**Kick-off: standard-size digital servo for radio-control models**

We sell model parts online and need our own position servo for model aircraft and helicopters. We expect to sell 100,000 a year at about 30 dollars, so factory cost should stay under 9 dollars. It ships in a padded envelope. The returns we fear are a neutral that has shifted after knocks in the post, and stripped drive parts.

**Performance**
- At 6 V: 0.62 N m at stall and 60 degrees in 0.18 s without load. Supply is 4.8 to 6 V. Flying loads are about a third of stall.
- At least 80 degrees of travel each way. Turning the output by hand past its travel must not upset the centring.
- Less than 2 degrees of free play at the horn.
- Steady current up to 1.5 A.

**Fit**
- Existing trays have a 41 x 20.5 mm opening and four rubber mounts with 4.5 mm necks, on 49.6 x 10 mm. At most 30 mm may hang below the tray and 21 mm stand above it, horn included.
- The output axis lies on the centreline, 10 mm from the lead end of the body, within 0.5 mm.
- Output: Futaba 3F spline, 25 teeth, 5.9 mm across. One horn is included, for linkage pins up to 1.6 mm, 7 to 9 mm from the axis.
- Futaba J plug. Command pulses are 1 to 2 ms, and 0.6 to 2.4 ms for the whole travel, with neutral at 1,520 microseconds.
- Mass up to 50 g with lead and horn.

**Use and abuse**
- Engine vibration, damp air, traces of oil and fuel. No immersion.
- A 1 m drop in its mailing pack.
- A 20 N tug on the lead must not reach the electrical joints.
- Owners should be able to replace worn drive parts at home with a small screwdriver.

Processes and suppliers are open.

The designer's answer:

**What a linkage does to the output**

The hard load is the linkage's sideways pull. At a hole 7.5 mm from the axis, stall gives 0.62 N m / 7.5 mm = 83 N, acting at the top of the horn, well outside the case. The output therefore needs two bearings far apart, and nothing delicate may serve as one of them.

The tray fixes the body at 40 x 20 mm. With 1 mm walls, about 18 mm of width remains for the motor and the last gear.

**Motor and ratio**

A brushed three-pole motor, 17 mm across and 18 mm long, nearly fills that width. It gives 3.9 mN m at stall for 1.3 A, and runs at 16,000 rpm free. A coreless or brushless motor would respond faster, but may break the 9 dollar aim, so the model has the brushed one until the buyer decides.

The two ratings bracket the ratio:
- Torque, with 90% in each of four stages and 97% in lead and bridge, needs at least 0.62 / (0.0039 x 0.656 x 0.97) = 250:1.
- Speed needs 333 degrees/s, or 55.6 rpm, so at most 16,000 / 55.6 = 288:1 before any drag.

I choose 258:1. It gives 0.64 N m and lets the greased train take 10% of the motor's speed in steady running. Starting from rest costs another 0.03 s. To make that up, the output would need 60 / (0.18 - 0.03) = 400 degrees/s, so a ratio under 240:1, which is too low for the torque.

**Four stages on two pins**

Three stages would save a gear, but each would need about 6.4:1. With a nine-tooth pinion, the last wheel would have 57 teeth. At module 0.7 that is 40 mm across. At module 0.3 it fits, but the smaller teeth would carry about 2.2 times the stress.

So there are four stages: 9:51, 11:49, 9:36 and 9:23. The modules grow with the torque: 0.3, 0.3, 0.4 and 0.7. The output wheel is 17.2 mm across its tips, about the most the case takes.

A row of separate shafts would not fit in 40 mm. The first three stages all have 9 mm centres, so the train folds back and forth between two axes. The first and third gears share a long pin. The second turns on a short pin directly above the motor. It is a hollow bell, standing over a small tower that roofs the motor's pinion and holds the short pin.

Both pins are 1.5 mm hardened bearing steel, held at both ends. The last mesh pushes the long pin with 0.27 N m / 3.15 mm / cos 25° = 95 N. Held at both ends it sees 95 x 5.8 x 5 / 10.8 / 0.33 = about 770 MPa. Held only in the deck it would see more than twice that.

**Nylon teeth, one brass pinion**

Metal gears would take harder knocks, but four of them per servo work against the cost aim. I mould all four in 30% glass-filled nylon with fully rounded roots. The worst root stress at stall is estimated at 69 MPa, against about 110 MPa for damp filled nylon; this is still to be tested.

The motor's pinion is small and fast, and has to grip a 1 mm shaft. It is turned and hobbed from brass, with about 0.6 mm of metal between bore and tooth roots. Six knurled crests on the shaft bite into its bore.

Free play sets the fits. Each mesh has 0.03 mm of backlash, and the gears run on their pins with 0.05 mm of play. One moulding locates the motor, the feet of both pins and the output's lower post. Only the upper ends depend on a seam, where a lip locates the top case.

**Keeping knocks away from the position sensor**

The cheap layout fixes the output gear to the potentiometer's shaft and lets that shaft be the lower bearing. Here the lower bearing can see about 66 N from the linkage and 62 N from the teeth. That load would land on the track, and a knock in the post would shift neutral.

Instead, a 6 x 10 x 3 mm ball bearing sits in the top case, and a sintered bronze bush in the gear's hub runs on a hollow post. The bush's worst pressure is about 130 N / (5 x 2.2 mm) = 12 MPa. A second ball bearing would cost more and gain little at this slow swing. The upper bearing can see about 170 N, which the supplier's static rating must cover.

The potentiometer's shaft comes up through the post into a small acetal plate keyed in the gear. The plate slides 0.2 mm each way in two directions, so it passes rotation but hardly any side load. A lug on the gear meets posts in the top case at 100 degrees each way, inside the potentiometer's 220 degrees.

**Three mouldings round one deck**

Two shells would save a mould, but gears must go in from above and the motor and potentiometer from below. The deck between them would become a loose third piece anyway. I make it part of the middle case, with a top case and a bottom cover clamped to it by four 2 x 27 mm screws.

All three are injection moulded in the same filled nylon as the gears, so case and gears swell alike in damp air. At 100,000 a year the moulds are spread thinly, and each shot forms bosses, seats and catches that would otherwise be extra pieces. Walls are about 1 mm, with 0.6 degrees of draft. The flanges belong to the top case, so the ball bearing's load reaches the tray without crossing a seam.

The horn is a moulded nylon disc, 21.2 mm across, with twelve 1.7 mm holes at 7.5 and 8.3 mm from the axis.

**Board and lead**

One 0.8 mm board lies under the motor. Motor tags and potentiometer legs are soldered straight into it, so neither needs a wire. It carries the controller, a 3.3 V regulator and a four-transistor bridge.

The flat three-core lead leaves through a grommet, whose neck the seam squeezes from 2.8 to 2.5 mm. A loose nitrile grommet would hold the lead by friction alone: a fifth's squeeze of 5 MPa rubber on 8 mm² gives 0.2 x 5 x 8 = 8 N, even at a friction of 1, against a tug of 20 N. So the grommet is moulded onto the wires, in soft TPU rubber, chosen for oil and fuel.

Its inner collar rises 1.6 mm above the neck and stops the lead behind the wall. A tug of 20 N shears the 0.9 mm collar along 10.8 mm of the notch's edge, at 2.1 MPa, a small part of TPU's strength. The bond to the wires covers 9.5 x 7.7 = 73 mm² and sees 0.3 MPa. Behind the collar the wires bow 1.6 mm up off the board. That leaves over 0.3 mm of slack, so the collar can give a little before the solder joints feel it.

**Assembly and repair**

1. The motor, with its pinion, goes into the middle case from below and is screwed through the deck. The potentiometer snaps in.
2. The first gear is laid in place and both pins are pressed in. The second gear, the output gear and the third gear follow, then grease and the top case.
3. The board, with lead and grommet, is laid over the tags and legs and only then soldered, so the joints start free of strain.
4. The cover, case screws and label finish it. The horn and its screw are packed loose, for the owner to fit.

For repair, the horn and four screws come off and the top lifts away.

**Check against the brief**

- Stall torque 0.62 N m: to be tested; 0.64 N m by calculation is a thin margin.
- 60 degrees in 0.18 s: missed by calculation. Spinning up the rotor adds 0.5 x 4.5 g x (5.7 mm)² x 1,676/s / 3.9 mN m = 0.03 s to 60 / 372 = 0.16 s, which makes 0.19 s before any drag. A coreless motor has a lighter rotor, but its fit, ratio and price are still to be worked out. Would the buyer pay for one, perhaps beyond 9 dollars?
- Travel of 80 degrees: the mechanism allows 100 each way and 90 is to be commanded. The firmware is still to be written, so travel and pulse response are to be tested.
- Turning past the travel by hand: the stops protect the sensor; to be tested.
- Free play under 2 degrees: estimated at 1.4; to be tested.
- Steady current 1.5 A: met, 1.3 A at stall. A reversal at full speed draws about 2.4 A at first, and falls below 1.5 A in about 0.02 s.
- Supply of 4.8 to 6 V, and flying loads of about 0.2 N m: to be tested.
- Mass 50 g: met, 42.8 g.
- Tray: the 40 x 20 mm body and the mount pattern fit; 26.6 mm hangs below the flanges, against 30 mm: met. 18.3 mm stands above their underside, so the 21 mm leaves 2.7 mm for the mounts' rubber beneath them, whose thickness is still to be measured. The grommet stands 5.8 mm out at the end and must be bent through the opening; to be tested.
- Output axis: met, 9.8 mm from the lead end, against 10 ± 0.5 mm. Spline and plug: met, Futaba 3F with 25 teeth, 5.9 mm across, and Futaba J. Linkage pins: met, 1.7 mm holes for 1.6 mm pins, at 7.5 and 8.3 mm of the 7 to 9 mm allowed.
- Vibration, damp, oil and fuel: to be tested. Seams and output are unsealed; if damp or oil harms the inside, the board needs a coating and the output a seal.
- 1 m drop: to be tested, with neutral measured before and after.
- 20 N tug: to be tested; by calculation the moulded-on grommet's collar holds it, at 2.1 MPa, but must give less than the 0.3 mm of slack. The bond, at 0.3 MPa, needs wire insulation that TPU sticks to, such as PVC, which is yet to be specified.
- Home repair: met for three gears, missed for the first, which is trapped under the tower until the long pin is pulled, and for the motor's pinion, which is pressed onto a soldered-in motor. Both need a spare middle case, sold with first gear, motor, potentiometer and board in place; it costs owners far more than a gear. So this stays open: either the buyer agrees to that spare, or the long pin needs a seat it slides out of and both motor and potentiometer plug-in joints, since the board under the motor is soldered to both.
- Cost under 9 dollars: not costed. Moulded gears and case, the brushed motor, the single ball bearing and the directly soldered motor and potentiometer serve it.

Two weak spots remain. There is no slip clutch, so a hard knock on the horn can strip a tooth. The horn must therefore travel loose in the envelope. In use the risk stays open: if knock tests strip teeth, the output needs a clutch or the last gears must be metal. There is no current limit in the bridge either, and a stalled motor would keep taking 6 V x 1.3 A = 7.8 W. So the controller is to cut it to a third of that current when the output stands still short of its command. The firmware for this is still to be written, and the delay before the cut is still to be set by a heating test. The third still holds flying loads, at 7.8 / 9 = 0.9 W: 3.9 / 3 mN m x 258 = 0.34 N m against 0.21 N m, and friction helps to hold.

**A faster motor and the stall delay**

The coreless motor isn't in the model that follows; it awaits the buyer's answer. The firmware for the stall cut and the heating test for its delay hold up the release.

design.py (build123d, millimetres) builds the pieces and their assembly, and ends with product, the parts list, where each made piece names the folder of its shop programs. Its other words: bodies: what moves as one, the first standing still; joins: how the copies of a body hold; joints: a tree, each at 0 in the pose drawn; stops: copies that meet at the end of a range; couples: gears, screws, belts and cables; cables: drawn only; order: each copy with the way it comes from, and how far; show: about six seconds of the product at work; stands: false if it is held, hung or bolted down; mounted: what a wall, door or bench holds; yearly: how many are made in a year; spec: the ratings, loads, sizes and flows of such a product; drives: what moves each axis; tools: tool points with their payload; tolerances: datums, sizes and fits that matter, by piece. Part 1 of 2:

FILE: design.py
"""Standard-size digital radio-control servo: 4.8 to 6 V, 0.62 N m, 0.19 s for 60 degrees before drag, where 0.18 s is wanted."""
from math import acos, cos, hypot, pi, radians, sin, sqrt, tan

from build123d import *


# Case; heights count from its base
CASE_L, CASE_W, CASE_H = 40, 20, 38.1
CORNER_R = 1.3
WALL = 1
DRAFT = 0.6
LOWER_SEAM, UPPER_SEAM = 3.6, 23.4
LIP_T, LIP_H, LIP_PLAY = 0.8, 1, 0.05
LIP_INSET = WALL + LIP_PLAY + LIP_T
LEAD_IN = 0.3
SCREW_X, SCREW_Y = 17.7, 7.7
SCREW_D, SCREW_L, SCREW_HEAD_D, SCREW_HEAD_H = 2, 27, 3.2, 1.2
SCREW_HOLE_D, SCREW_PILOT_D, SCREW_POST_R, TOP_POST_R = 2.2, 1.75, 2, 1.8
SCREW_SPOTS = [(sx * SCREW_X, sy * SCREW_Y) for sx in (-1, 1) for sy in (-1, 1)]

# Gear train, 258:1. A stage is (module, pinion's teeth, wheel's teeth, profile shift, wheel's face width, pressure angle)
STAGE_1 = (0.3, 9, 51, 0.4, 0.9, 20)
STAGE_2 = (0.3, 11, 49, 0.45, 1.7, 20)
STAGE_3 = (0.4, 9, 36, 0.35, 3.4, 20)
STAGE_4 = (0.7, 9, 23, 0.2, 4.4, 25)
BACKLASH = 0.03  # comes off the wheels' teeth; gears and case are of one resin and swell alike
FACE_1, FACE_2, FACE_3, FACE_4 = STAGE_1[4], STAGE_2[4], STAGE_3[4], STAGE_4[4]
OUTPUT_X = 10.2
LONG_PIN_X = OUTPUT_X - STAGE_4[0] * (STAGE_4[1] + STAGE_4[2]) / 2
MOTOR_X = LONG_PIN_X - STAGE_1[0] * (STAGE_1[1] + STAGE_1[2]) / 2
DECK_UNDER, DECK = 20.7, 22
END_PLAY, THRUST_PLAY = 0.05, 0.1  # from gear to gear on one pin, and at each thrust face of the case
CASE_GAP, GEAR_GAP = 0.25, 0.45  # from a wheel's face to the case, and to the next wheel, which floats too
FLOAT = 0.2  # along the output and over the pins, so that the closed case never clamps them
WHEEL_1_Z = DECK + CASE_GAP
WHEEL_2_Z = WHEEL_1_Z + FACE_1 + GEAR_GAP
PINION_4_Z = WHEEL_4_Z = WHEEL_2_Z + FACE_2 + GEAR_GAP
WHEEL_4_TOP = WHEEL_4_Z + FACE_4
WHEEL_3_Z = WHEEL_4_TOP + GEAR_GAP
GEAR_TOP = WHEEL_3_Z + FACE_3
GEAR_WEB, GEAR_RIM = 1.2, 1.1
PIN_D, PIN_CHAMFER, MOUTH_CHAMFER = 1.5, 0.2, 0.15
GEAR_BORE_D = PIN_D + 0.05  # running fit, with 0.02 of play at the least
PIN_SEAT_D, PIN_TOP_SEAT_D = PIN_D - 0.015, PIN_D  # pressed into the deck; the top case pushes on without play and pulls off
BORE_BAND, SEAT_BAND, SEAT_POSITION = 0.062, 0.074, 0.12  # tolerances of the moulded bores for the pins, of motor seat and post, and of their places
LONG_PIN_Z, LONG_PIN_L = 20.5, 14.9
SHORT_PIN_Z, SHORT_PIN_L = 25.7, 9.5
PIN_BOSS_D, PIN_BOSS_TIP_D = 3.6, 2.6
HUB_2_Z, HUB_3_TOP = 28, 32.8  # the second gear's hub reaches down its bell, the third's is sunk under the top case's boss
DRUM_D, DRUM_BORE_D = 9, 7
DRUM_TOP = WHEEL_3_Z - GEAR_GAP
GATES, GATE_R, BELL_GATE_R = 3, 3.1, 4.6  # a ring of pin gates on each compound gear, off its thrust faces
GATE_ROOM_DEPTH, GATE_GROOVE_W, GATE_ROOM_DRAFT = 0.4, 1.6, 5  # room for the gates' stubs
TRAVEL = 100  # degrees each way from neutral to the stops

# Top case
FLANGE_Z, FLANGE_T, FLANGE_L, FLANGE_W, FLANGE_R = 26.6, 2.4, 54.5, 18, 1
SLOT_PITCH_X, SLOT_PITCH_Y, SLOT_D, SLOT_THROAT = 49.6, 10, 4.5, 2.5
RIB_W, RIB_H, RIB_SPAN, ROOT_BLEND = 1.8, 1.2, 49.4, 0.5
SHOULDER_Z, SHOULDER_LOW_Z, SLOPE_X = 36, 31.7, -1.5
PLATEAU_Z, PLATEAU_X, PLATEAU_W = 36.4, 0.1, 17.7
BEVEL_X, BEVEL_Z, PLATEAU_END_X, PLATEAU_BEVEL = 15.7, 33.7, 17.3, 50
EDGE_R, SMALL_R = 0.5, 0.2
HOOD_X, HOOD_W, HOOD_R, HOOD_LEAN, HOOD_DRAFT = -14.1, 17.4, 0.8, 28, 2
PAD_R, NOTCH_R, PAD_X = 2, 3.1, -1
LABEL_X, LABEL_L, LABEL_W, LABEL_DEPTH = -7.7, 10.6, 16, 0.4
LABEL_T, LABEL_R, LABEL_PLAY = 0.2, 0.5, 0.1
BOSS_FOOT_D, BOSS_TOP_D, BOSS_STEP_D, BOSS_STEP_H = 13.8, 11.2, 9.6, 0.2
SHAFT_HOLE_D = 6.3
ROOF_Z = 35.1
WHEEL_ROOM_D = 17.8  # relieves the end wall beside the output wheel
STOP_T, STOP_IN, STOP_OUT = 2.6, 5.2, 10.1
PILOT_TOP_LOW, PILOT_TOP_HIGH = 30.8, 33  # the screw posts are cored deep, against sinks

# Middle case
TOWER_R, TOWER_ROOM_R, TOWER_HEAD_R, TOWER_FLAT = 3.2, 2.2, 1.9, 0.7
TOWER_ROOF_Z, TOWER_SHOULDER_Z = 24.9, 26.8
TOWER_TOP = HUB_2_Z - THRUST_PLAY
POST_FOOT_D, POST_BORE_D = 6.4, 3.3
PARTITION_Z, SCREW_WAIST_Z = 12, 14
DECK_RIB = 0.8
HOOK_T, HOOK_W, HOOK_BARB, HOOK_RAMP, HOOK_NOSE, HOOK_WINDOW = 0.85, 4, 0.4, 5, 1.4, 1.1
CHEEK_L, CHEEK_Z, CHEEK_GRIP = 9, 16.1, 0.02

# Bottom cover
SOLE_H, SOLE_INSET, SOLE_END_INSET, SOLE_LEAN = 0.9, 0.4, 1.1, 15
FLOOR_Z, SCREW_SEAT_Z, SHELF_R, SHELF_Z = 1.1, 1.4, 3.3, 1.75
LIP_GAP = 7.6  # where the lip stands back from the motor and the grommet

# Output gear, its bearings and the drive plate
BEARING_BORE, BEARING_D, BEARING_W = 6, 10, 3  # MR106ZZ
BEARING_INNER_D, BEARING_OUTER_BORE = 7.2, 8.8
BEARING_SEAT_D, JOURNAL_D, OUTPUT_SHAFT_D = BEARING_D - 0.02, BEARING_BORE - 0.01, 6.8  # a light press outside, a slip fit inside
BEARING_Z = GEAR_TOP + CASE_GAP
BUSH_BORE, BUSH_D, BUSH_L = 5, 8, 3
POST_D = BUSH_BORE - 0.08  # running fit as moulded, with room for the nylon's swell
BUSH_KNURL_D, BUSH_KNURLS, BUSH_SEAT_D = 8.3, 36, 8.2
BUSH_CHAMFER, BUSH_LAND = 0.2, 0.15
BUSH_Z = WHEEL_1_Z + FACE_1 + 0.5
POST_Z = BUSH_Z - FLOAT
POST_TOP = POST_Z + BUSH_L - THRUST_PLAY
HUB_D, HUB_CORE_D, HUB_CORE_TOP = 10.4, 3.6, 32.8
PLATE_D, PLATE_T, PLATE_POCKET_D, KEY_W, KEY_X = 7, 1.7, 7.4, 1.4, 2.2
CRUSH_GAP, CRUSH_BITE, CRUSH_RAMP, CRUSH_PITCH, CRUSH_X = 0.1, 0.04, 0.3, 1.9, 2.9  # the drive plate's crush ribs
PLATE_GATE_Y = PLATE_D / 2 - GATE_ROOM_DEPTH  # a flat on the drive plate's rim keeps its gate's stub off the pocket
PLATE_Z = BUSH_Z + BUSH_L + THRUST_PLAY
WEB_4_Z = PLATE_Z + PLATE_T + THRUST_PLAY
LUG_W, LUG_R, LUG_TOP = 2.6, 6.8, 33.6
SPLINE_TEETH, SPLINE_D, SPLINE_ROOT_D, SPLINE_Z, SPLINE_TOP = 25, 5.9, 5.4, 38.4, 42.1  # Futaba 3F
SPLINE_GRIP = 0.02  # the horn's socket is so much smaller, and pushes on by hand
INDEX_DOT_D, INDEX_DOT_Y = 0.6, -2.05

# Horn
HORN_D, HORN_T, HORN_TOP, HORN_ANGLE = 21.2, 2.1, 44.4, 8.5
HORN_HUB_D, HORN_Z = 8.8, 38.6
HORN_ROW, HORN_PITCH, HORN_HOLE_D = 7.5, 3.5, 1.7
WELL_D, RING_D, RING_H, MOAT_D, MOAT_DEPTH, HORN_RIB_W, HORN_RIBS = 6.2, 7.2, 0.4, 9.1, 0.8, 0.45, 8
HORN_SCREW_D, HORN_SCREW_L, HORN_SCREW_HEAD_D, HORN_SCREW_HEAD_H = 2.6, 8, 5.4, 1.9
HORN_PILOT_D, HORN_PILOT_L, HORN_HOLE_CLEAR_D = 2.15, 8, 2.9
WELL_Z = SPLINE_TOP + 0.9

# Motor
MOTOR_D, MOTOR_L, MOTOR_SHAFT_D, MOTOR_SHAFT_L = 17, 18, 1, 3.8
MOTOR_BOSS_D, MOTOR_BOSS_H, MOTOR_TAIL_D, MOTOR_TAIL_H = 5, 0.7, 4, 0.9
MOTOR_SEAT_D = MOTOR_BOSS_D + 0.04
MOTOR_SCREW_Y, MOTOR_SCREW_D, MOTOR_SCREW_L, MOTOR_TAP_DEPTH = 5, 1.6, 3, 2.6
MOTOR_SCREW_Z, MOTOR_SCREW_HEAD_D, MOTOR_SCREW_HEAD_H = DECK - 0.3, 3.2, 1.3
SHAFT_KNURL_D = MOTOR_SHAFT_D + 0.03
MOTOR_TAG_Y, MOTOR_TAG_W, MOTOR_TAG_T, TAG_HOLE_D = 5, 1.2, 0.3, 1.4
PINION_Z, PINION_L, PINION_BORE_D, PINION_CHAMFER = DECK - 0.1, 2.4, MOTOR_SHAFT_D, 0.1
PINION_BORE_BAND = 0.02  # keeps the drilled bore under the knurl's crests

# Potentiometer
POT_SIDE, POT_H, POT_TOP, POT_BOSS_D, POT_BOSS_H = 11, 4.6, 17.6, 5, 1.2
POT_SHAFT_D, POT_FLATS, POT_SHAFT_TOP = 3, 1.5, 29.2
POT_LEG_Y, POT_LEG_PITCH, POT_LEG_W, POT_LEG_T, LEG_HOLE_D = 6.3, 2.5, 0.8, 0.3, 1.1
HOOK_FACE, CATCH_Z = POT_SIDE / 2 + 0.02, POT_TOP - POT_H - END_PLAY
BARB_Z = CATCH_Z - HOOK_BARB * tan(radians(HOOK_RAMP))

# Circuit board
BOARD_L, BOARD_W, BOARD_T, BOARD_NOTCH_X, BOARD_NOTCH_Y, BOARD_R = 35.6, 15.9, 0.8, 15.4, 5.4, 0.6
BOARD_Z = DECK_UNDER - MOTOR_L - BOARD_T
LEAD_STUB = 0.5  # of tags and legs under the board
TAIL_HOLE_D = MOTOR_TAIL_D + 0.4
LEAD_PAD_X, LEAD_PAD_PITCH, LEAD_HOLE_D = 4, 1.9, 0.8

# Lead, grommet and plug
WIRE_D, WIRE_PITCH = 1.3, 1.35
LEAD_BOW = 1.6  # of the wires up off the board, as slack between the grommet and the solder joints
NECK_W, NECK_H = 5.8, 2.8
NOTCH_H = 2.5  # squeezes the neck's rubber by a fifth, onto the lead
COLLAR_W, COLLAR_H, COLLAR_T = 7.2, 4.2, 0.9
COLLAR_RISE = 1.6  # of the inner collar above the neck, to stop the lead behind the wall
SLEEVE_ROOT_W, SLEEVE_ROOT_H, SLEEVE_TIP_W, SLEEVE_TIP_H, SLEEVE_L = 6.4, 3.4, 5.6, 2.7, 5.8
SLEEVE_STEP_X, SLEEVE_STEP = 4.7, 0.2
PLUG_L, PLUG_W, PLUG_T, PLUG_PITCH = 14.5, 7.9, 2.7, 2.54  # Futaba J
PLUG_KEY_L, PLUG_KEY_H, PLUG_KEY_T, PLUG_LIP_L, PLUG_LIP_H = 8.5, 1.2, 0.8, 1.3, 0.9
CONTACT_SIDE, CONTACT_L, CONTACT_X, HEADER_PIN = 1.6, 11, 2.5, 0.64

UP = (Align.CENTER, Align.CENTER, Align.MIN)
DOWN = (Align.CENTER, Align.CENTER, Align.MAX)


def level(z):
    return Plane.XY.offset(z)


def lean(height, angle=DRAFT):
    """How far a drafted wall moves over that height."""
    return height * tan(radians(angle))


def outline(z, inset=0):
    """The case's rounded rectangle at height z."""
    with BuildSketch(level(z)) as s:
        RectangleRounded(CASE_L - 2 * inset, CASE_W - 2 * inset, max(CORNER_R - inset, 0.6))
    return s.sketch


def drafted(sketch, height, angle=DRAFT):
    """A level sketch extruded up (down, if height is negative), narrowing as it goes."""
    pull = Plane((0, 0, sketch.bounding_box().center().Z), z_dir=(0, 0, 1 if height > 0 else -1))
    with BuildPart() as p:
        extrude(sketch, abs(height), dir=pull.z_dir)
        draft(p.faces().filter_by(lambda f: abs(f.normal_at().Z) < 0.5), pull, angle)
    return p.part


def between_posts(z, inset, post_r, end_inset=None):
    """A rectangle inside the case's outline, less a post round the screw in each corner."""
    with BuildSketch(level(z)) as s:
        Rectangle(CASE_L - 2 * (end_inset or inset), CASE_W - 2 * inset)
        with GridLocations(CASE_L, CASE_W, 2, 2):
            RectangleRounded(CASE_L - 2 * (SCREW_X - post_r), CASE_W - 2 * (SCREW_Y - post_r), post_r, mode=Mode.SUBTRACT)
    return s.sketch


def lip(z):
    """The four bars between the corner posts that locate the next piece of the case."""
    inset, clear = WALL + LIP_PLAY, SCREW_POST_R + LIP_PLAY
    with BuildSketch(level(z)) as s:
        Rectangle(CASE_L - 2 * inset, 2 * (SCREW_Y - clear))
        Rectangle(2 * (SCREW_X - clear), CASE_W - 2 * inset)
        Rectangle(CASE_L - 2 * LIP_INSET, CASE_W - 2 * LIP_INSET, mode=Mode.SUBTRACT)
    return s.sketch


def block(z, length, width, x=0, y=0):
    with BuildSketch(level(z)) as s:
        with Locations((x, y)):
            Rectangle(length, width)
    return s.sketch


def disc(z, d, x=0, y=0):
    with BuildSketch(level(z)) as s:
        with Locations((x, y)):
            Circle(d / 2)
    return s.sketch


def ring(z, d, bore):
    with BuildSketch(level(z)) as s:
        Circle(d / 2)
        Circle(bore / 2, mode=Mode.SUBTRACT)
    return s.sketch


def polar(r, angle):
    return r * cos(angle), r * sin(angle)


def involute_teeth(z, module, teeth, shift, pressure_angle, thinning, phase):
    """A spur gear's outline at height z, with fully rounded roots; a tooth points toward phase."""
    alpha, step = radians(pressure_angle), 2 * pi / teeth
    pitch_r = module * teeth / 2
    base_r, tip_r, root_r = pitch_r * cos(alpha), pitch_r + module * (1 + shift), pitch_r - module * (1.25 - shift)

    def half(r):
        """Half the angle that a tooth takes at radius r; inside the base circle its flanks are radial."""
        a = acos(min(base_r / r, 1))
        return (pi / 2 + 2 * shift * tan(alpha) - thinning / module) / teeth + tan(alpha) - alpha - tan(a) + a

    def roll(r):
        return sqrt(max(r * r - base_r * base_r, 0))

    # The root's round touches the root circle and both flanks
    round_r = 0
    for _ in range(20):
        round_r = base_r * (step / 2 - half(root_r + round_r))
    start, gap = max(roll(root_r + round_r) - round_r, 0), step / 2 - half(base_r)
    foot_r = hypot(base_r, start) if start else root_r * cos(gap) / (1 - sin(gap))

    flank = [hypot(base_r, start + (roll(tip_r) - start) * f) for f in (0, 0.3, 0.55, 0.8, 1)]
    with BuildLine() as tooth:
        for side in (-1, 1):
            Spline(*[polar(r, side * half(r)) for r in flank])
            if not start:
                Line(polar(foot_r, side * half(foot_r)), polar(base_r, side * half(base_r)))
        ThreePointArc(polar(tip_r, -half(tip_r)), (tip_r, 0), polar(tip_r, half(tip_r)))
        ThreePointArc(polar(foot_r, half(foot_r)), polar(root_r, step / 2), polar(foot_r, step - half(foot_r)))
    with BuildSketch(level(z)) as s:
        make_face([edge.rotate(Axis.Z, phase + 360 * k / teeth) for k in range(teeth) for edge in tooth.edges()])
    return s.sketch


def pinion(z, stage):
    module, teeth, _, shift, _, pressure_angle = stage
    return involute_teeth(z, module, teeth, shift, pressure_angle, 0, 0)


def wheel(z, stage):
    module, _, teeth, shift, _, pressure_angle = stage
    return involute_teeth(z, module, teeth, -shift, pressure_angle, BACKLASH, 180 + 180 / teeth)


def rim_bore(stage):
    """The inner diameter of a cored wheel's rim."""
    return stage[0] * (stage[2] - 2.5 - 2 * stage[3]) - 2 * GEAR_RIM


def serration(z, teeth, d, root_d, phase=0):
    """The outline of a spline or a straight knurl at height z."""
    step = 2 * pi / teeth
    corners = [(root_d, -0.42), (d, -0.1), (d, 0.1), (root_d, 0.42)]
    with BuildSketch(level(z)) as s:
        Polygon(*[polar(across / 2, radians(phase) + (k + f) * step) for k in range(teeth) for across, f in corners], align=None)
    return s.sketch


def spline(z, under, phase):
    """The 25 serrations of the Futaba 3F output, so much under their size."""
    return serration(z, SPLINE_TEETH, SPLINE_D - under, SPLINE_ROOT_D - under, phase)


def roof_profile(inset):
    """The top case from the side: the sloping shoulder, the flat and the bevel at the lead end."""
    end = CASE_L / 2 + 1
    slope = (SHOULDER_Z - SHOULDER_LOW_Z) / (SLOPE_X + CASE_L / 2)
    bevel = (SHOULDER_Z - BEVEL_Z) / (CASE_L / 2 - BEVEL_X)
    top = ROOF_Z if inset else SHOULDER_Z
    slope_z, bevel_z = SHOULDER_Z - inset * hypot(1, slope), SHOULDER_Z - inset * hypot(1, bevel)
    with BuildSketch(Plane.XZ) as s:
        Polygon((-end, 0), (end, 0), (end, bevel_z - bevel * (end - BEVEL_X)), (BEVEL_X + (bevel_z - top) / bevel, top),
                (SLOPE_X + (top - slope_z) / slope, top), (-end, slope_z - slope * (SLOPE_X + end)), align=None)
    return s.sketch


def hood_section(z, inset=0):
    """The wedge under the label, at height z."""
    drop = PLATEAU_Z - z
    front, back = HOOD_X - lean(drop, HOOD_LEAN) + inset / cos(radians(HOOD_LEAN)), SLOPE_X + lean(drop, HOOD_DRAFT) + inset
    with BuildSketch(level(z)) as s:
        with Locations(((front + back) / 2, 0)):
            RectangleRounded(back - front, HOOD_W + 2 * (lean(drop, HOOD_DRAFT) - inset), HOOD_R)
    return s.sketch


def top_room(inset=WALL):
    """The hollow of the top case, before its posts and bosses."""
    with BuildPart() as p:
        extrude(outline(UPPER_SEAM, inset), PLATEAU_Z - UPPER_SEAM, taper=DRAFT)
        extrude(roof_profile(inset), CASE_W, both=True, mode=Mode.INTERSECT)
        loft([hood_section(SHOULDER_LOW_Z - 1, inset), hood_section(ROOF_Z, inset)])
    return p.part


def make_top_case():
    with BuildPart() as p:
        # Shell, parted at the flanges' underside
        extrude(outline(FLANGE_Z), PLATEAU_Z - FLANGE_Z, taper=DRAFT)
        extrude(roof_profile(0), CASE_W, both=True, mode=Mode.INTERSECT)
        fillet([e for e in p.edges() if e.bounding_box().min.Z > FLANGE_Z + 1 and e.bounding_box().size.Y < CASE_W - 1
                and (abs(e.center().Y) > 1 or abs(e.center().X) > CASE_L / 2 - 1)], EDGE_R)
        add(drafted(outline(FLANGE_Z), UPPER_SEAM - FLANGE_Z))

        # Plateau, which runs on over the shoulder's bevel to a steeper one, and output boss
        with BuildPart() as plateau:
            with BuildSketch(level(BEVEL_Z)):
                with Locations((PLATEAU_X, 0)):
                    RectangleRounded(CASE_L / 2, PLATEAU_W, HOOD_R, align=(Align.MIN, Align.CENTER))
                with Locations((PAD_X, 0)):
                    Circle(NOTCH_R, mode=Mode.SUBTRACT)
            extrude(amount=PLATEAU_Z - BEVEL_Z)
            fillet(plateau.edges().group_by(Axis.Z)[-1], SMALL_R)
            split(bisect_by=Plane((PLATEAU_END_X, 0, PLATEAU_Z), z_dir=(tan(radians(PLATEAU_BEVEL)), 0, 1)), keep=Keep.BOTTOM)
        with Locations((OUTPUT_X, 0, PLATEAU_Z)):
            Cone(BOSS_FOOT_D / 2, BOSS_TOP_D / 2, CASE_H - BOSS_STEP_H - PLATEAU_Z, align=UP)
            Cylinder(BOSS_STEP_D / 2, CASE_H - PLATEAU_Z, align=UP)

        # Hood with the label's recess, and the pad over the long pin
        with BuildPart() as hood:
            loft([hood_section(SHOULDER_LOW_Z), hood_section(PLATEAU_Z)])
            with BuildSketch(level(SHOULDER_Z - WALL)):
                with Locations((PAD_X - PAD_R / 2, 0)):
                    SlotCenterToCenter(PAD_R, 2 * PAD_R)
            extrude(amount=PLATEAU_Z - SHOULDER_Z + WALL)
            fillet(hood.edges().group_by(Axis.Z)[-1], SMALL_R)
        with Locations((LABEL_X, 0, PLATEAU_Z)):
            Box(LABEL_L, LABEL_W, LABEL_DEPTH, align=DOWN, mode=Mode.SUBTRACT)

        # Flanges with their open slots and ribs
        with BuildSketch(level(FLANGE_Z), mode=Mode.PRIVATE) as flange:
            RectangleRounded(FLANGE_L, FLANGE_W, FLANGE_R)
            with GridLocations(SLOT_PITCH_X, SLOT_PITCH_Y, 2, 2):
                Circle(SLOT_D / 2, mode=Mode.SUBTRACT)
            with GridLocations(FLANGE_L, SLOT_PITCH_Y, 2, 2):
                Rectangle(SLOT_D, SLOT_THROAT, mode=Mode.SUBTRACT)
        add(drafted(flange.sketch, FLANGE_T))
        fillet([e for e in p.edges().filter_by_position(Axis.Z, FLANGE_Z + FLANGE_T - 0.01, FLANGE_Z + FLANGE_T + 0.01).filter_by(Axis.Y)
                if abs(e.center().X) < CASE_L / 2], ROOT_BLEND)
        with BuildSketch(level(FLANGE_Z + FLANGE_T)):
            SlotOverall(RIB_SPAN, RIB_W)
        extrude(amount=RIB_H, taper=HOOD_DRAFT)
        fillet([e for e in p.edges().filter_by_position(Axis.Z, FLANGE_Z + FLANGE_T + RIB_H - 0.01, FLANGE_Z + FLANGE_T + RIB_H + 0.01)
                if abs(e.center().X) > CASE_L / 2 + 1], SMALL_R)

        # Hollow, with screw posts, pin bosses, bearing boss and stops
        with BuildPart(mode=Mode.SUBTRACT):
            add(top_room())
            add(drafted(between_posts(UPPER_SEAM, 0, TOP_POST_R), PLATEAU_Z - UPPER_SEAM), mode=Mode.INTERSECT)
        extrude(disc(UPPER_SEAM, WHEEL_ROOM_D, OUTPUT_X), WHEEL_4_TOP + CASE_GAP - UPPER_SEAM, taper=DRAFT, mode=Mode.SUBTRACT)
        add(drafted(disc(ROOF_Z, PIN_BOSS_D, LONG_PIN_X), HUB_3_TOP + THRUST_PLAY - ROOF_Z))
        extrude(disc(GEAR_TOP + THRUST_PLAY, PIN_BOSS_TIP_D, MOTOR_X), ROOF_Z - GEAR_TOP - THRUST_PLAY, taper=-45)
        add(drafted(disc(ROOF_Z, BEARING_D + 2 * WALL, OUTPUT_X), BEARING_Z - ROOF_Z))
        for side in (-1, 1):
            with BuildSketch(Plane((OUTPUT_X, 0, ROOF_Z), x_dir=polar(1, radians(side * TRAVEL))), mode=Mode.PRIVATE) as stop:
                with Locations((STOP_IN, side * ((LUG_W + STOP_T) / 2 - lean(ROOF_Z - WHEEL_4_TOP)))):
                    Rectangle(STOP_OUT - STOP_IN, STOP_T, align=(Align.MIN, Align.CENTER))
            add(drafted(stop.sketch, WHEEL_3_Z - ROOF_Z))

        # Seats and holes
        with Locations((OUTPUT_X, 0, BEARING_Z)):
            Cylinder(BEARING_SEAT_D / 2, BEARING_W, align=UP, mode=Mode.SUBTRACT)
            Cone(BEARING_SEAT_D / 2 + LEAD_IN, BEARING_SEAT_D / 2, LEAD_IN, align=UP, mode=Mode.SUBTRACT)
            Cylinder(BEARING_OUTER_BORE / 2 - 0.1, BEARING_W + 0.1, align=UP, mode=Mode.SUBTRACT)
            Cylinder(SHAFT_HOLE_D / 2, CASE_H, align=UP, mode=Mode.SUBTRACT)
        for x, hub_top, pin_top in ((LONG_PIN_X, HUB_3_TOP, LONG_PIN_Z + LONG_PIN_L), (MOTOR_X, GEAR_TOP, SHORT_PIN_Z + SHORT_PIN_L)):
            with Locations((x, 0, hub_top + THRUST_PLAY)):
                Cylinder(PIN_TOP_SEAT_D / 2, pin_top + FLOAT - hub_top - THRUST_PLAY, align=UP, mode=Mode.SUBTRACT)
                Cone(PIN_TOP_SEAT_D / 2 + LEAD_IN, PIN_TOP_SEAT_D / 2, LEAD_IN, align=UP, mode=Mode.SUBTRACT)
        for x, y in SCREW_SPOTS:
            extrude(disc(UPPER_SEAM, SCREW_PILOT_D, x, y), (PILOT_TOP_HIGH if x > 0 else PILOT_TOP_LOW) - UPPER_SEAM, taper=DRAFT, mode=Mode.SUBTRACT)
            with Locations((x, y, UPPER_SEAM)):
                Cone(SCREW_HOLE_D / 2, SCREW_PILOT_D / 2 - 0.05, LEAD_IN, align=UP, mode=Mode.SUBTRACT)
    return p.part


def hook_profile(side):
    """One of the potentiometer's two catches, from the side; its barb holds a push on the shaft, and is spread from below to free it."""
    tip_z, slant = BARB_Z - HOOK_NOSE, lean(DECK_UNDER - CATCH_Z)
    corners = [(slant, DECK_UNDER), (0, CATCH_Z), (-HOOK_BARB, BARB_Z), (-HOOK_BARB, BARB_Z - LEAD_IN),
               (0.2, tip_z), (HOOK_T - lean(CATCH_Z - tip_z), tip_z), (HOOK_T + slant, DECK_UNDER)]
    with BuildSketch(Plane.XZ) as s:
        Polygon(*[(OUTPUT_X + side * (HOOK_FACE + u), z) for u, z in corners[::side]], align=None)
    return s.sketch


def cheek_profile(side):
    """One of the two walls that grip the potentiometer's flanks and clock it, from the end."""
    root, tip = lean(DECK_UNDER - POT_TOP), WALL - lean(DECK_UNDER - CHEEK_Z)
    corners = [(-root, DECK_UNDER), (0, POT_TOP), (0, CHEEK_Z + 2 * LEAD_IN), (LEAD_IN, CHEEK_Z), (tip, CHEEK_Z), (WALL, DECK_UNDER)]
    with BuildSketch(Plane.YZ.offset(OUTPUT_X)) as s:
        Polygon(*[(side * (POT_SIDE / 2 - CHEEK_GRIP + u), z) for u, z in corners[::side]], align=None)
    return s.sketch


def hook_window(side):
    """The opening in the deck through which the mould forms a catch."""
    x = OUTPUT_X + side * (HOOK_FACE - lean(CATCH_Z - BARB_Z) - HOOK_WINDOW / 2)
    return drafted(block(BARB_Z, HOOK_WINDOW, HOOK_W + 0.4, x), DECK - BARB_Z, -DRAFT)


def pinion_room():
    return drafted(disc(DECK_UNDER, 2 * TOWER_ROOM_R, MOTOR_X), TOWER_ROOF_Z - DECK_UNDER)


def grommet_notch():
    """Half of it lies in the middle case, half in the bottom cover."""
    with BuildPart() as p:
        extrude(lead_section(CASE_L / 2, NECK_W, NOTCH_H, LOWER_SEAM), 2 * WALL, both=True)
    return p.part


def make_middle_case():
    with BuildPart() as p:
        extrude(outline(LOWER_SEAM), UPPER_SEAM - LOWER_SEAM, taper=DRAFT)

        # Locating lip, gear deck and the room under it
        extrude(lip(UPPER_SEAM), LIP_H, taper=DRAFT)
        chamfer(p.edges().group_by(Axis.Z)[-1], SMALL_R)
        add(drafted(between_posts(UPPER_SEAM, LIP_INSET, SCREW_POST_R), DECK - UPPER_SEAM), mode=Mode.SUBTRACT)
        add(drafted(between_posts(LOWER_SEAM, WALL, SCREW_POST_R), DECK_UNDER - LOWER_SEAM), mode=Mode.SUBTRACT)

        # Wall of the motor's pocket, which also carries the long pin
        pocket_x = MOTOR_X + MOTOR_D / 2 + 0.1
        add(drafted(block(DECK_UNDER, WALL, CASE_W - WALL, pocket_x + WALL / 2), PARTITION_Z - DECK_UNDER))
        with Locations((pocket_x + WALL / 2, 0, DECK_UNDER)):
            Box(PIN_BOSS_D / 2, PIN_BOSS_D, WALL, align=(Align.MIN, Align.CENTER, Align.MAX))
        extrude(disc(DECK, PIN_BOSS_D, LONG_PIN_X), CASE_GAP - THRUST_PLAY)

        # Groove in which the first gear's gate stubs run
        groove = drafted(ring(DECK, 2 * GATE_R + GATE_GROOVE_W, 2 * GATE_R - GATE_GROOVE_W), -GATE_ROOM_DEPTH, GATE_ROOM_DRAFT)
        with Locations((LONG_PIN_X, 0)):
            add(groove, mode=Mode.SUBTRACT)

        # Tower over the motor's pinion, open toward the first wheel
        with BuildSketch(level(DECK)):
            with Locations((MOTOR_X, 0)):
                Circle(TOWER_R)
            split(bisect_by=Plane.YZ.offset(MOTOR_X + TOWER_FLAT), keep=Keep.BOTTOM)
        extrude(amount=TOWER_SHOULDER_Z - DECK, taper=DRAFT)
        extrude(disc(TOWER_ROOF_Z, 2 * TOWER_HEAD_R, MOTOR_X), TOWER_TOP - TOWER_ROOF_Z, taper=DRAFT)
        add(pinion_room(), mode=Mode.SUBTRACT)
        extrude(disc(DECK_UNDER, MOTOR_SEAT_D, MOTOR_X), MOTOR_BOSS_H + 0.1, mode=Mode.SUBTRACT)
        with Locations(*[(MOTOR_X, side * MOTOR_SCREW_Y, DECK) for side in (-1, 1)]):
            CounterBoreHole(MOTOR_SCREW_D / 2 + 0.1, MOTOR_SCREW_HEAD_D / 2 + 0.1, DECK - MOTOR_SCREW_Z, DECK - DECK_UNDER)

        # Ribbed post that the output's bush runs on
        with Locations((OUTPUT_X, 0, DECK)):
            Box(DECK_RIB, CASE_W - 2 * WALL - LIP_T, DECK_RIB, align=UP)
        extrude(disc(DECK, POST_FOOT_D, OUTPUT_X), POST_Z - DECK, taper=DRAFT)
        extrude(disc(POST_Z, POST_D, OUTPUT_X), POST_TOP - POST_Z)
        chamfer(p.edges().filter_by(GeomType.CIRCLE).filter_by(lambda e: abs(e.radius - POST_D / 2) < 0.001).sort_by(Axis.Z)[-1], LEAD_IN)

        # Seat, catches and cheeks of the potentiometer
        add(drafted(disc(DECK_UNDER, POT_BOSS_D + 2 * WALL, OUTPUT_X), POT_TOP - DECK_UNDER))
        extrude(disc(POT_TOP, POT_BOSS_D + 0.1, OUTPUT_X), DECK_UNDER - POT_TOP, taper=DRAFT, mode=Mode.SUBTRACT)
        extrude(disc(DECK_UNDER, POST_BORE_D + 0.1, OUTPUT_X), PLATE_Z - DECK_UNDER, taper=DRAFT, mode=Mode.SUBTRACT)
        add([hook_window(-1), hook_window(1)], mode=Mode.SUBTRACT)
        with BuildPart():
            for side in (-1, 1):
                extrude(hook_profile(side), HOOK_W, both=True)
            add(drafted(block(DECK_UNDER, CASE_L, HOOK_W), LOWER_SEAM - DECK_UNDER), mode=Mode.INTERSECT)
        with BuildPart():
            for side in (-1, 1):
                extrude(cheek_profile(side), CHEEK_L, both=True)
            add(drafted(block(DECK_UNDER, CHEEK_L, CASE_W, OUTPUT_X), LOWER_SEAM - DECK_UNDER), mode=Mode.INTERSECT)

        # Pin seats, screw holes cored from both ends, and the grommet's notch
        for x, z, top, mouth in ((LONG_PIN_X, LONG_PIN_Z, WHEEL_1_Z - THRUST_PLAY, MOUTH_CHAMFER), (MOTOR_X, SHORT_PIN_Z, TOWER_TOP, LEAD_IN)):
            extrude(disc(z, PIN_SEAT_D, x), top - z, mode=Mode.SUBTRACT)
            with Locations((x, 0, top)):
                Cone(PIN_SEAT_D / 2, PIN_SEAT_D / 2 + mouth, mouth, align=DOWN, mode=Mode.SUBTRACT)
        for x, y in SCREW_SPOTS:
            for seam in (LOWER_SEAM, UPPER_SEAM):
                add(drafted(disc(SCREW_WAIST_Z, SCREW_HOLE_D, x, y), seam - SCREW_WAIST_Z, -DRAFT), mode=Mode.SUBTRACT)
        add(grommet_notch(), mode=Mode.SUBTRACT)
    return p.part


def make_bottom_cover():
    with BuildPart() as p:
        add(drafted(outline(LOWER_SEAM), SOLE_H - LOWER_SEAM))
        fillet(p.edges().group_by(Axis.Z)[0], SMALL_R)

        # Sole, which stands back from the screw heads
        add(drafted(between_posts(SOLE_H, SOLE_INSET, SCREW_POST_R, SOLE_END_INSET), -SOLE_H, SOLE_LEAN))

        # Tray with a shelf in each corner, which backs the board without pressing on it
        add(drafted(between_posts(LOWER_SEAM, WALL, SCREW_POST_R), SHELF_Z - LOWER_SEAM), mode=Mode.SUBTRACT)
        add(drafted(between_posts(SHELF_Z, WALL + lean(LOWER_SEAM - SHELF_Z), SHELF_R, SOLE_END_INSET + WALL), FLOOR_Z - SHELF_Z), mode=Mode.SUBTRACT)

        # Locating lip: one with wall and posts below the seam, with its play only above
        with BuildSketch(level(LOWER_SEAM), mode=Mode.PRIVATE) as root:
            Rectangle(CASE_L - 1.5 * WALL, CASE_W - 1.5 * WALL)
            Rectangle(CASE_L - 2 * LIP_INSET, CASE_W - 2 * LIP_INSET, mode=Mode.SUBTRACT)
            with Locations((MOTOR_X, 0)):
                Rectangle(LIP_GAP, CASE_W, mode=Mode.SUBTRACT)
            Rectangle(CASE_L, LIP_GAP, mode=Mode.SUBTRACT)
        for face in root.sketch.faces():
            add(drafted(face, FLOOR_Z - LOWER_SEAM, -DRAFT))
        extrude(lip(LOWER_SEAM) & root.sketch, LIP_H, taper=DRAFT)
        chamfer(p.edges().group_by(Axis.Z)[-1], SMALL_R)

        # Screw seats and the grommet's notch
        with Locations(*[(x, y, SCREW_SEAT_Z) for x, y in SCREW_SPOTS]):
            Cylinder(SCREW_HEAD_D / 2 + 0.1, SCREW_SEAT_Z, align=DOWN, mode=Mode.SUBTRACT)
            Cylinder(SCREW_HOLE_D / 2, LOWER_SEAM, align=UP, mode=Mode.SUBTRACT)
        add(grommet_notch(), mode=Mode.SUBTRACT)
    return p.part


def make_label():
    with BuildPart() as p:
        with BuildSketch():
            RectangleRounded(LABEL_L - 2 * LABEL_PLAY, LABEL_W - 2 * LABEL_PLAY, LABEL_R)
        extrude(amount=LABEL_T)
    return p.part


def make_horn():
    top, floor = HORN_TOP - HORN_Z, WELL_Z - HORN_Z
    with BuildPart() as p:
        extrude(disc(top - HORN_T, HORN_D), HORN_T, taper=DRAFT)
        fillet(p.edges().group_by(Axis.Z)[-1], 0.15)
        add(drafted(disc(top - HORN_T, HORN_HUB_D), HORN_T - top))

        # Moat, ring and ribs round the screw's well
        add(drafted(disc(top, MOAT_D), -MOAT_DEPTH, 5), mode=Mode.SUBTRACT)
        extrude(disc(top - MOAT_DEPTH, RING_D + 0.1), MOAT_DEPTH + RING_H, taper=2)
        with BuildPart(mode=Mode.PRIVATE) as rib:
            with BuildSketch(Plane.XZ):
                Polygon((WELL_D / 2, top - MOAT_DEPTH), (MOAT_D / 2 + 0.1, top - MOAT_DEPTH), (MOAT_D / 2 + 0.1, top),
                        (RING_D / 2 - 0.1, top + RING_H - 0.05), (WELL_D / 2, top + RING_H - 0.05), align=None)
            extrude(amount=HORN_RIB_W / 2, both=True)
        with PolarLocations(0, HORN_RIBS):
            add(rib.part)
        add(drafted(disc(top + RING_H, WELL_D), floor - top - RING_H, 2), mode=Mode.SUBTRACT)

        # Four rows of three holes for the linkage
        with BuildSketch(level(top)):
            with PolarLocations(HORN_ROW, 4):
                with GridLocations(0, HORN_PITCH, 1, 3):
                    Circle(HORN_HOLE_D / 2)
        extrude(amount=-HORN_T, mode=Mode.SUBTRACT)

        # Splined socket
        extrude(spline(0, SPLINE_GRIP, 0), SPLINE_TOP - HORN_Z, mode=Mode.SUBTRACT)
        Cone(SPLINE_D / 2 + 0.2, SPLINE_ROOT_D / 2 - 0.1, 0.55, align=UP, mode=Mode.SUBTRACT)
        Cylinder(HORN_HOLE_CLEAR_D / 2, top, align=UP, mode=Mode.SUBTRACT)
    return p.part


def make_output_gear():
    """Its origin is the underside of the hub."""
    wheel_z, web_z, shoulder, spline_z, top = (z - BUSH_Z for z in (WHEEL_4_Z, WEB_4_Z, BEARING_Z, SPLINE_Z, SPLINE_TOP))
    with BuildPart() as p:
        # Wheel, hub and the shaft up to the bearing
        extrude(wheel(wheel_z, STAGE_4), FACE_4)
        add(drafted(disc(wheel_z, HUB_D), -wheel_z))
        extrude(disc(wheel_z + FACE_4, OUTPUT_SHAFT_D), shoulder - wheel_z - FACE_4, taper=DRAFT)

        # Stop lug
        with BuildSketch(level(wheel_z + FACE_4)):
            Rectangle(LUG_R, LUG_W, align=(Align.MIN, Align.CENTER))
        extrude(amount=LUG_TOP - WHEEL_4_TOP, taper=DRAFT)

        # Journal with its lead-in, spline and the dot that marks neutral
        extrude(disc(shoulder, JOURNAL_D), spline_z - shoulder)
        extrude(disc(spline_z, JOURNAL_D), LEAD_IN, taper=50)
        with BuildPart():
            extrude(spline(spline_z, 0, HORN_ANGLE), top - spline_z)
            with Locations((0, 0, top)):
                Cone(SPLINE_ROOT_D / 2 + 0.05 + top, SPLINE_ROOT_D / 2 + 0.05, top, align=DOWN, mode=Mode.INTERSECT)
        with Locations((0, INDEX_DOT_Y, top)):
            Cylinder(INDEX_DOT_D / 2, 0.2, align=DOWN, mode=Mode.SUBTRACT)
        with Locations((0, 0, top)):
            Cylinder(HORN_PILOT_D / 2, HORN_PILOT_L, align=DOWN, mode=Mode.SUBTRACT)
            Cone(HORN_PILOT_D / 2, HORN_HOLE_CLEAR_D / 2, 0.5, align=DOWN, mode=Mode.SUBTRACT)

        # Seat of the bush, and the keyed pocket of the drive plate
        Cylinder(BUSH_SEAT_D / 2, BUSH_L, align=UP, mode=Mode.SUBTRACT)
        Cone(BUSH_KNURL_D / 2 + 0.15, BUSH_SEAT_D / 2, LEAD_IN, align=UP, mode=Mode.SUBTRACT)
        with BuildSketch(level(BUSH_L)):
            Circle(PLATE_POCKET_D / 2)
            with PolarLocations(KEY_X + (PLATE_POCKET_D - PLATE_D) / 2, 2):
                Rectangle(PLATE_D, KEY_W, align=(Align.MIN, Align.CENTER), mode=Mode.SUBTRACT)
        extrude(amount=web_z - BUSH_L, mode=Mode.SUBTRACT)
        chamfer(p.faces().filter_by(Plane.XY).filter_by_position(Axis.Z, BUSH_L - 0.01, BUSH_L + 0.01)[0].inner_wires()[0].edges(), LEAD_IN)
        extrude(disc(web_z, HUB_CORE_D), HUB_CORE_TOP - WEB_4_Z, taper=1, mode=Mode.SUBTRACT)
    return p.part


def make_first_gear():
    """Wheel of the first stage under the pinion of the second"""
    top = PINION_4_Z - END_PLAY - WHEEL_1_Z
    with BuildPart() as p:
        extrude(wheel(0, STAGE_1), FACE_1)
        extrude(pinion(FACE_1, STAGE_2), top - FACE_1)
        Hole(GEAR_BORE_D / 2)
    return p.part


def make_second_gear():
    """A bell over the deck's tower: wheel of the second stage, drum, pinion of the third"""
    drum_h = DRUM_TOP - WHEEL_2_Z
    with BuildPart() as p:
        extrude(wheel(0, STAGE_2), FACE_2)
        extrude(disc(FACE_2, DRUM_D), drum_h - FACE_2, taper=DRAFT)
        fillet(p.edges().group_by(Axis.Z)[-1], EDGE_R)
        extrude(pinion(drum_h, STAGE_3), GEAR_TOP - DRUM_TOP)
        extrude(disc(0, DRUM_BORE_D), drum_h - GEAR_WEB, taper=DRAFT, mode=Mode.SUBTRACT)
        add(drafted(disc(drum_h - GEAR_WEB, PIN_BOSS_D), HUB_2_Z - DRUM_TOP + GEAR_WEB))
        Hole(GEAR_BORE_D / 2)
        with Locations((0, 0, HUB_2_Z - WHEEL_2_Z)):
            Cone(GEAR_BORE_D / 2 + LEAD_IN, GEAR_BORE_D / 2, LEAD_IN, align=UP, mode=Mode.SUBTRACT)

        # Recess inside the rim, which sinks the gates clear of the first wheel
        add(drafted(disc(0, rim_bore(STAGE_2)), GATE_ROOM_DEPTH, GATE_ROOM_DRAFT), mode=Mode.SUBTRACT)
    return p.part


def make_third_gear():
    """Wheel of the third stage, cored on top, over the pinion of the fourth"""
    wheel_z, top = WHEEL_3_Z - PINION_4_Z, GEAR_TOP - PINION_4_Z
    with BuildPart() as p:
        extrude(pinion(0, STAGE_4), wheel_z)
        extrude(wheel(wheel_z, STAGE_3), FACE_3)
        add(drafted(disc(top, rim_bore(STAGE_3)), -FACE_3 / 2, 2), mode=Mode.SUBTRACT)
        extrude(disc(top - FACE_3 / 2, PIN_BOSS_D + 0.4), HUB_3_TOP - GEAR_TOP + FACE_3 / 2, taper=2)
        Hole(GEAR_BORE_D / 2)
    return p.part


def make_motor_pinion():
    """Its bore has the size of the motor's shaft, so that only the knurl's six crests bite"""
    with BuildPart() as p:
        extrude(pinion(0, STAGE_1), PINION_L)
        Hole(PINION_BORE_D / 2)
        Cone(PINION_BORE_D / 2 + PINION_CHAMFER, PINION_BORE_D / 2, PINION_CHAMFER, align=UP, mode=Mode.SUBTRACT)
    return p.part


def make_drive_plate():
    """Slides on its keys one way and on the potentiometer's flats the other; crush ribs take up the play"""
    rib_r = 2 * (CRUSH_GAP + CRUSH_BITE)
    with BuildPart() as p:
        with BuildSketch():
            Circle(PLATE_D / 2)
            split(bisect_by=Plane.XZ.offset(-PLATE_GATE_Y))
            with PolarLocations(KEY_X, 2):
                Rectangle(PLATE_D, KEY_W + 2 * CRUSH_GAP, align=(Align.MIN, Align.CENTER), mode=Mode.SUBTRACT)
            RectangleRounded(POT_FLATS + 2 * CRUSH_GAP, POT_SHAFT_D + PLATE_POCKET_D - PLATE_D, 0.2, mode=Mode.SUBTRACT)
        extrude(amount=PLATE_T)
        chamfer(p.edges().filter_by(Axis.Z, reverse=True), LEAD_IN)

        # Each rib rises out of the wall on a ramp, at both ends, so that the plate goes in either way up
        with BuildPart(mode=Mode.PRIVATE) as rib:
            for z, r in ((LEAD_IN, CRUSH_GAP), (LEAD_IN + CRUSH_RAMP, rib_r), (PLATE_T - LEAD_IN - CRUSH_RAMP, rib_r), (PLATE_T - LEAD_IN, CRUSH_GAP)):
                with BuildSketch(level(z)):
                    RegularPolygon(r, 4)
            loft(ruled=True)
        with GridLocations(POT_FLATS + 2 * (rib_r - CRUSH_BITE), CRUSH_PITCH, 2, 2):
            add(rib.part)
        with GridLocations(2 * CRUSH_X, KEY_W + 2 * (rib_r - CRUSH_BITE), 2, 2):
            add(rib.part)
    return p.part


def bush_outline(z):
    return serration(z, BUSH_KNURLS, BUSH_KNURL_D, BUSH_D)


def make_bush(bore=BUSH_BORE):
    """Oil-filled lower bearing of the output; its knurl bites into the hub, and the post's foot keeps it in"""
    with BuildPart() as p:
        extrude(bush_outline(BUSH_CHAMFER), BUSH_L - 2 * BUSH_CHAMFER)
        Cylinder(bore / 2, BUSH_L, align=UP, mode=Mode.SUBTRACT)
        for z, way in ((BUSH_CHAMFER, -1), (BUSH_L - BUSH_CHAMFER, 1)):
            add(drafted(ring(z, BUSH_D - 2 * BUSH_LAND, BUSH_BORE + 2 * BUSH_LAND), way * BUSH_CHAMFER, 50))
    return p.part


def gear_pin(length):
    with BuildPart() as p:
        Cylinder(PIN_D / 2, length, align=UP)
        chamfer(p.edges().filter_by(GeomType.CIRCLE), PIN_CHAMFER)
    return p.part


def make_long_pin():
    """Carries the first and third gears; pressed into the deck, and held at its top by the top case"""
    return gear_pin(LONG_PIN_L)


def make_short_pin():
    """Carries the second gear; pressed into the tower, and held at its top by the top case"""
    return gear_pin(SHORT_PIN_L)


def lead_section(x, w, h, z=0):
    """A rounded rectangle across the lead."""
    with BuildSketch(Plane.YZ.offset(x)) as s:
        with Locations((0, z)):
            RectangleRounded(w, h, EDGE_R)
    return s.sketch

def make_grommet():
    """Moulded onto the lead, with its inner collar as the lead's stop; its origin is on the lead, in the case's outer face."""
    with BuildPart() as p:
        extrude(lead_section(0, COLLAR_W, COLLAR_H), COLLAR_T)
        loft([lead_section(COLLAR_T, SLEEVE_ROOT_W, SLEEVE_ROOT_H), lead_section(SLEEVE_STEP_X, SLEEVE_TIP_W + 2 * SLEEVE_STEP, SLEEVE_TIP_H + 2 * SLEEVE_STEP)])
        extrude(lead_section(SLEEVE_STEP_X, SLEEVE_TIP_W, SLEEVE_TIP_H), SLEEVE_L - SLEEVE_STEP_X)
        extrude(lead_section(0, NECK_W, NECK_H), -WALL - 0.05)
        extrude(lead_section(-WALL - 0.05, COLLAR_W, NECK_H + COLLAR_RISE, COLLAR_RISE / 2), -COLLAR_T)
        with BuildSketch(Plane.YZ):
            SlotCenterToCenter(2 * WIRE_PITCH, WIRE_D)
        extrude(amount=SLEEVE_L, both=True, mode=Mode.SUBTRACT)
    return p.part


BOARD_HOLES = {
    "tail": [(MOTOR_X, 0, TAIL_HOLE_D)],
    "motor": [(MOTOR_X, side * MOTOR_TAG_Y, TAG_HOLE_D) for side in (-1, 1)],
    "potentiometer": [(OUTPUT_X + k * POT_LEG_PITCH, POT_LEG_Y, LEG_HOLE_D) for k in (-1, 0, 1)],
    "lead": [(LEAD_PAD_X, k * LEAD_PAD_PITCH, LEAD_HOLE_D) for k in (-1, 0, 1)],
}


def board_outline():
    with BuildSketch() as s:
        Rectangle(BOARD_L, BOARD_W)
        with GridLocations(BOARD_L, BOARD_W, 2, 2):
            Rectangle(BOARD_L - 2 * BOARD_NOTCH_X, BOARD_W - 2 * BOARD_NOTCH_Y, mode=Mode.SUBTRACT)
        fillet(s.vertices(), BOARD_R)
    return s.sketch


def make_board():
    """Controller and H-bridge; motor, potentiometer and lead are soldered straight into it"""
    with BuildPart() as p:
        extrude(board_outline(), BOARD_T)
        for holes in BOARD_HOLES.values():
            for x, y, d in holes:
                with Locations((x, y)):
                    Hole(d / 2)
    return p.part


# Bought pieces
def make_motor():
    """Can, magnets and end cap as one; its origin is the middle of the front face"""
    with BuildPart() as p:
        Cylinder(MOTOR_D / 2, MOTOR_L, align=DOWN)
        fillet(p.edges().group_by(Axis.Z)[-1], 0.8)
        Cylinder(MOTOR_BOSS_D / 2, MOTOR_BOSS_H, align=UP)
        chamfer(p.edges().group_by(Axis.Z)[-1], 0.2)
        with Locations((0, 0, -MOTOR_L)):
            Cylinder(MOTOR_TAIL_D / 2, MOTOR_TAIL_H, align=DOWN)
            with GridLocations(0, 2 * MOTOR_TAG_Y, 1, 2):
                Box(MOTOR_TAG_W, MOTOR_TAG_T, BOARD_T + LEAD_STUB, align=DOWN)
        with Locations((0, 0, -3)):
            Cylinder(6, MOTOR_L - 5, align=DOWN, mode=Mode.SUBTRACT)
        with Locations((0, 0, -MOTOR_L)):
            Cylinder(MOTOR_SHAFT_D / 2 + 0.02, MOTOR_L + MOTOR_BOSS_H, align=UP, mode=Mode.SUBTRACT)
        with GridLocations(0, 2 * MOTOR_SCREW_Y, 1, 2):
            Cylinder(MOTOR_SCREW_D / 2, MOTOR_TAP_DEPTH, align=DOWN, mode=Mode.SUBTRACT)
    return p.part


def make_motor_rotor():
    """Shaft, three-pole armature and commutator"""
    with BuildPart() as p:
        with Locations((0, 0, MOTOR_SHAFT_L)):
            Cylinder(MOTOR_SHAFT_D / 2, MOTOR_SHAFT_L + MOTOR_L - 0.1, align=DOWN)
        chamfer(p.edges().group_by(Axis.Z)[-1], PIN_CHAMFER)
        extrude(disc(PINION_Z - DECK_UNDER, SHAFT_KNURL_D), PINION_L)
        with BuildSketch(level(-4)):
            Circle(5.7)
            with PolarLocations(4.6, 3):
                SlotCenterToCenter(3, 1.6, mode=Mode.SUBTRACT)
        extrude(amount=-8.5)
        with Locations((0, 0, -3.05)):
            Cylinder(1.7, MOTOR_L - 5.1, align=DOWN)
    return p.part


def make_potentiometer():
    """Body on three long pointed legs; its origin is the middle of its top face"""
    leg_l = POT_TOP - POT_H / 2 - BOARD_Z + LEAD_STUB
    with BuildPart() as p:
        with BuildSketch():
            RectangleRounded(POT_SIDE, POT_SIDE, 0.8)
        extrude(amount=-POT_H)
        Cylinder(POT_BOSS_D / 2, POT_BOSS_H, align=UP)
        chamfer(p.edges().group_by(Axis.Z)[-1], LEAD_IN)
        with Locations(*[(k * POT_LEG_PITCH, POT_LEG_Y, -POT_H / 2) for k in (-1, 0, 1)]):
            Box(POT_LEG_W, POT_LEG_T, leg_l, align=DOWN)
            with Locations((0, POT_LEG_T / 2)):
                Box(POT_LEG_W, POT_LEG_Y - POT_SIDE / 2 + 0.5, POT_LEG_T, align=(Align.CENTER, Align.MAX, Align.MIN))
        chamfer(p.edges().group_by(Axis.Z)[0].filter_by(Axis.Y), LEAD_IN)
        with Locations((0, 0, -POT_H + 1)):
            Cylinder(4.2, 2, align=UP, mode=Mode.SUBTRACT)
            Cylinder(POT_SHAFT_D / 2 + 0.02, POT_H + POT_BOSS_H, align=UP, mode=Mode.SUBTRACT)
    return p.part


def make_potentiometer_shaft():
    """Wiper disc and flatted shaft"""
    with BuildPart() as p:
        with Locations((0, 0, -POT_H + 1.05)):
            Cylinder(4, 1.9, align=UP)
            Cylinder(POT_SHAFT_D / 2, POT_SHAFT_TOP - POT_TOP + POT_H - 1.05, align=UP)
        with Locations((0, 0, PLATE_Z - POT_TOP - 2 * FLOAT)):
            with GridLocations(POT_FLATS + POT_SHAFT_D, 0, 2, 1):
                Box(POT_SHAFT_D, POT_SHAFT_D, POT_H, align=UP, mode=Mode.SUBTRACT)
        chamfer(p.edges().group_by(Axis.Z)[-1], LEAD_IN)
    return p.part


def bearing_ring(bore, d):
    with BuildPart() as p:
        Cylinder(d / 2, BEARING_W, align=UP)
        Hole(bore / 2)
        chamfer(p.edges().filter_by(GeomType.CIRCLE), 0.08)
    return p.part


def make_bearing_inner_ring():
    return bearing_ring(BEARING_BORE, BEARING_INNER_D)


def make_bearing_outer_ring():
    """With its balls and shields"""
    with BuildPart() as p:
        add(bearing_ring(BEARING_OUTER_BORE, BEARING_D))
        extrude(ring(0.2, BEARING_OUTER_BORE, BEARING_INNER_D + 0.04), BEARING_W - 0.4)
    return p.part


def cross_head_screw(d, length, head_d, head_h, point):
    """Its origin is under the head."""
    with BuildPart() as p:
        with BuildSketch(Plane.XZ):
            with BuildLine():
                Polyline((0, head_h), (0, -length), (d / 2 - point / 3, -length), (d / 2, point - length), (d / 2, 0), (head_d / 2, 0), (head_d / 2, 0.35 * head_h))
                TangentArc((0, head_h), (head_d / 2, 0.35 * head_h), tangent=(1, 0))
            make_face()
        revolve(axis=Axis.Z)
        with BuildPart(mode=Mode.SUBTRACT):
            with Locations((0, 0, head_h)):
                Box(head_d, 0.25 * d, head_h, align=DOWN)
                Box(0.25 * d, head_d, head_h, align=DOWN)
                Box(0.42 * d, 0.42 * d, head_h, align=DOWN, rotation=(0, 0, 45))
                Cone(0.15 * d, 0.3 * head_d, 0.9 * head_h, align=DOWN, mode=Mode.INTERSECT)
    return p.part


def make_case_screw():
    return cross_head_screw(SCREW_D, SCREW_L, SCREW_HEAD_D, SCREW_HEAD_H, 0.8)


def make_horn_screw():
    return cross_head_screw(HORN_SCREW_D, HORN_SCREW_L, HORN_SCREW_HEAD_D, HORN_SCREW_HEAD_H, 1)


def make_motor_screw():
    """ISO 7045 M1.6 x 3"""
    return cross_head_screw(MOTOR_SCREW_D, MOTOR_SCREW_L, MOTOR_SCREW_HEAD_D, MOTOR_SCREW_HEAD_H, 0.2)


def make_plug():
    """Futaba J housing, on its edge with the key up; the wires enter at x = 0."""
    with BuildPart() as p:
        Box(PLUG_L, PLUG_T, PLUG_W, align=(Align.MIN, Align.CENTER, Align.CENTER))
        chamfer(p.edges().filter_by(Axis.X), 0.25)
        Box(PLUG_LIP_L, PLUG_T, PLUG_W / 2 + PLUG_LIP_H, align=(Align.MIN, Align.CENTER, Align.MIN))
        with BuildSketch(Plane.XZ.offset(PLUG_T / 2)):
            with Locations((PLUG_L - PLUG_KEY_L / 2, PLUG_W / 2 - 0.3)):
                Trapezoid(PLUG_KEY_L, PLUG_KEY_H + 0.3, 55, align=(Align.CENTER, Align.MIN))
        extrude(amount=-PLUG_KEY_T)
        with BuildSketch(Plane.YZ):
            with GridLocations(0, PLUG_PITCH, 1, 3):
                Rectangle(CONTACT_SIDE + 0.04, CONTACT_SIDE + 0.04)
        extrude(amount=CONTACT_X + CONTACT_L, mode=Mode.SUBTRACT)
        with BuildSketch(Plane.YZ):
            with GridLocations(0, PLUG_PITCH, 1, 3):
                Rectangle(HEADER_PIN + 0.3, HEADER_PIN + 0.3)
        extrude(amount=PLUG_L, mode=Mode.SUBTRACT)

        # A latch finger over each contact
        with BuildSketch(Plane.XZ):
            with Locations(*[(PLUG_L / 2, k * PLUG_PITCH) for k in (-1, 0, 1)]):
                Rectangle(4.6, 1.9)
                with Locations((-0.6, 0)):
                    Rectangle(3.4, 1.2, mode=Mode.SUBTRACT)
        extrude(amount=PLUG_T, mode=Mode.SUBTRACT)
    return p.part


def make_plug_contact():
    """Crimp socket for a 0.64 square pin"""
    with BuildPart() as p:
        Box(CONTACT_L, CONTACT_SIDE, CONTACT_SIDE, align=(Align.MIN, Align.CENTER, Align.CENTER))
        with BuildSketch(Plane.YZ):
            Circle(WIRE_D / 2 + 0.05)
        extrude(amount=CONTACT_L / 3, mode=Mode.SUBTRACT)
        with BuildSketch(Plane.YZ.offset(CONTACT_L)):
            Rectangle(HEADER_PIN, HEADER_PIN)
        extrude(amount=-CONTACT_L / 2, mode=Mode.SUBTRACT)
    return p.part


FOLD_X, FOLD_PITCH, FOLD_NEAR, FOLD_FAR, FOLDS = 49, 9, -19, 12, 4
PLUG_AT = (FOLD_X, -2, PLUG_W / 2)
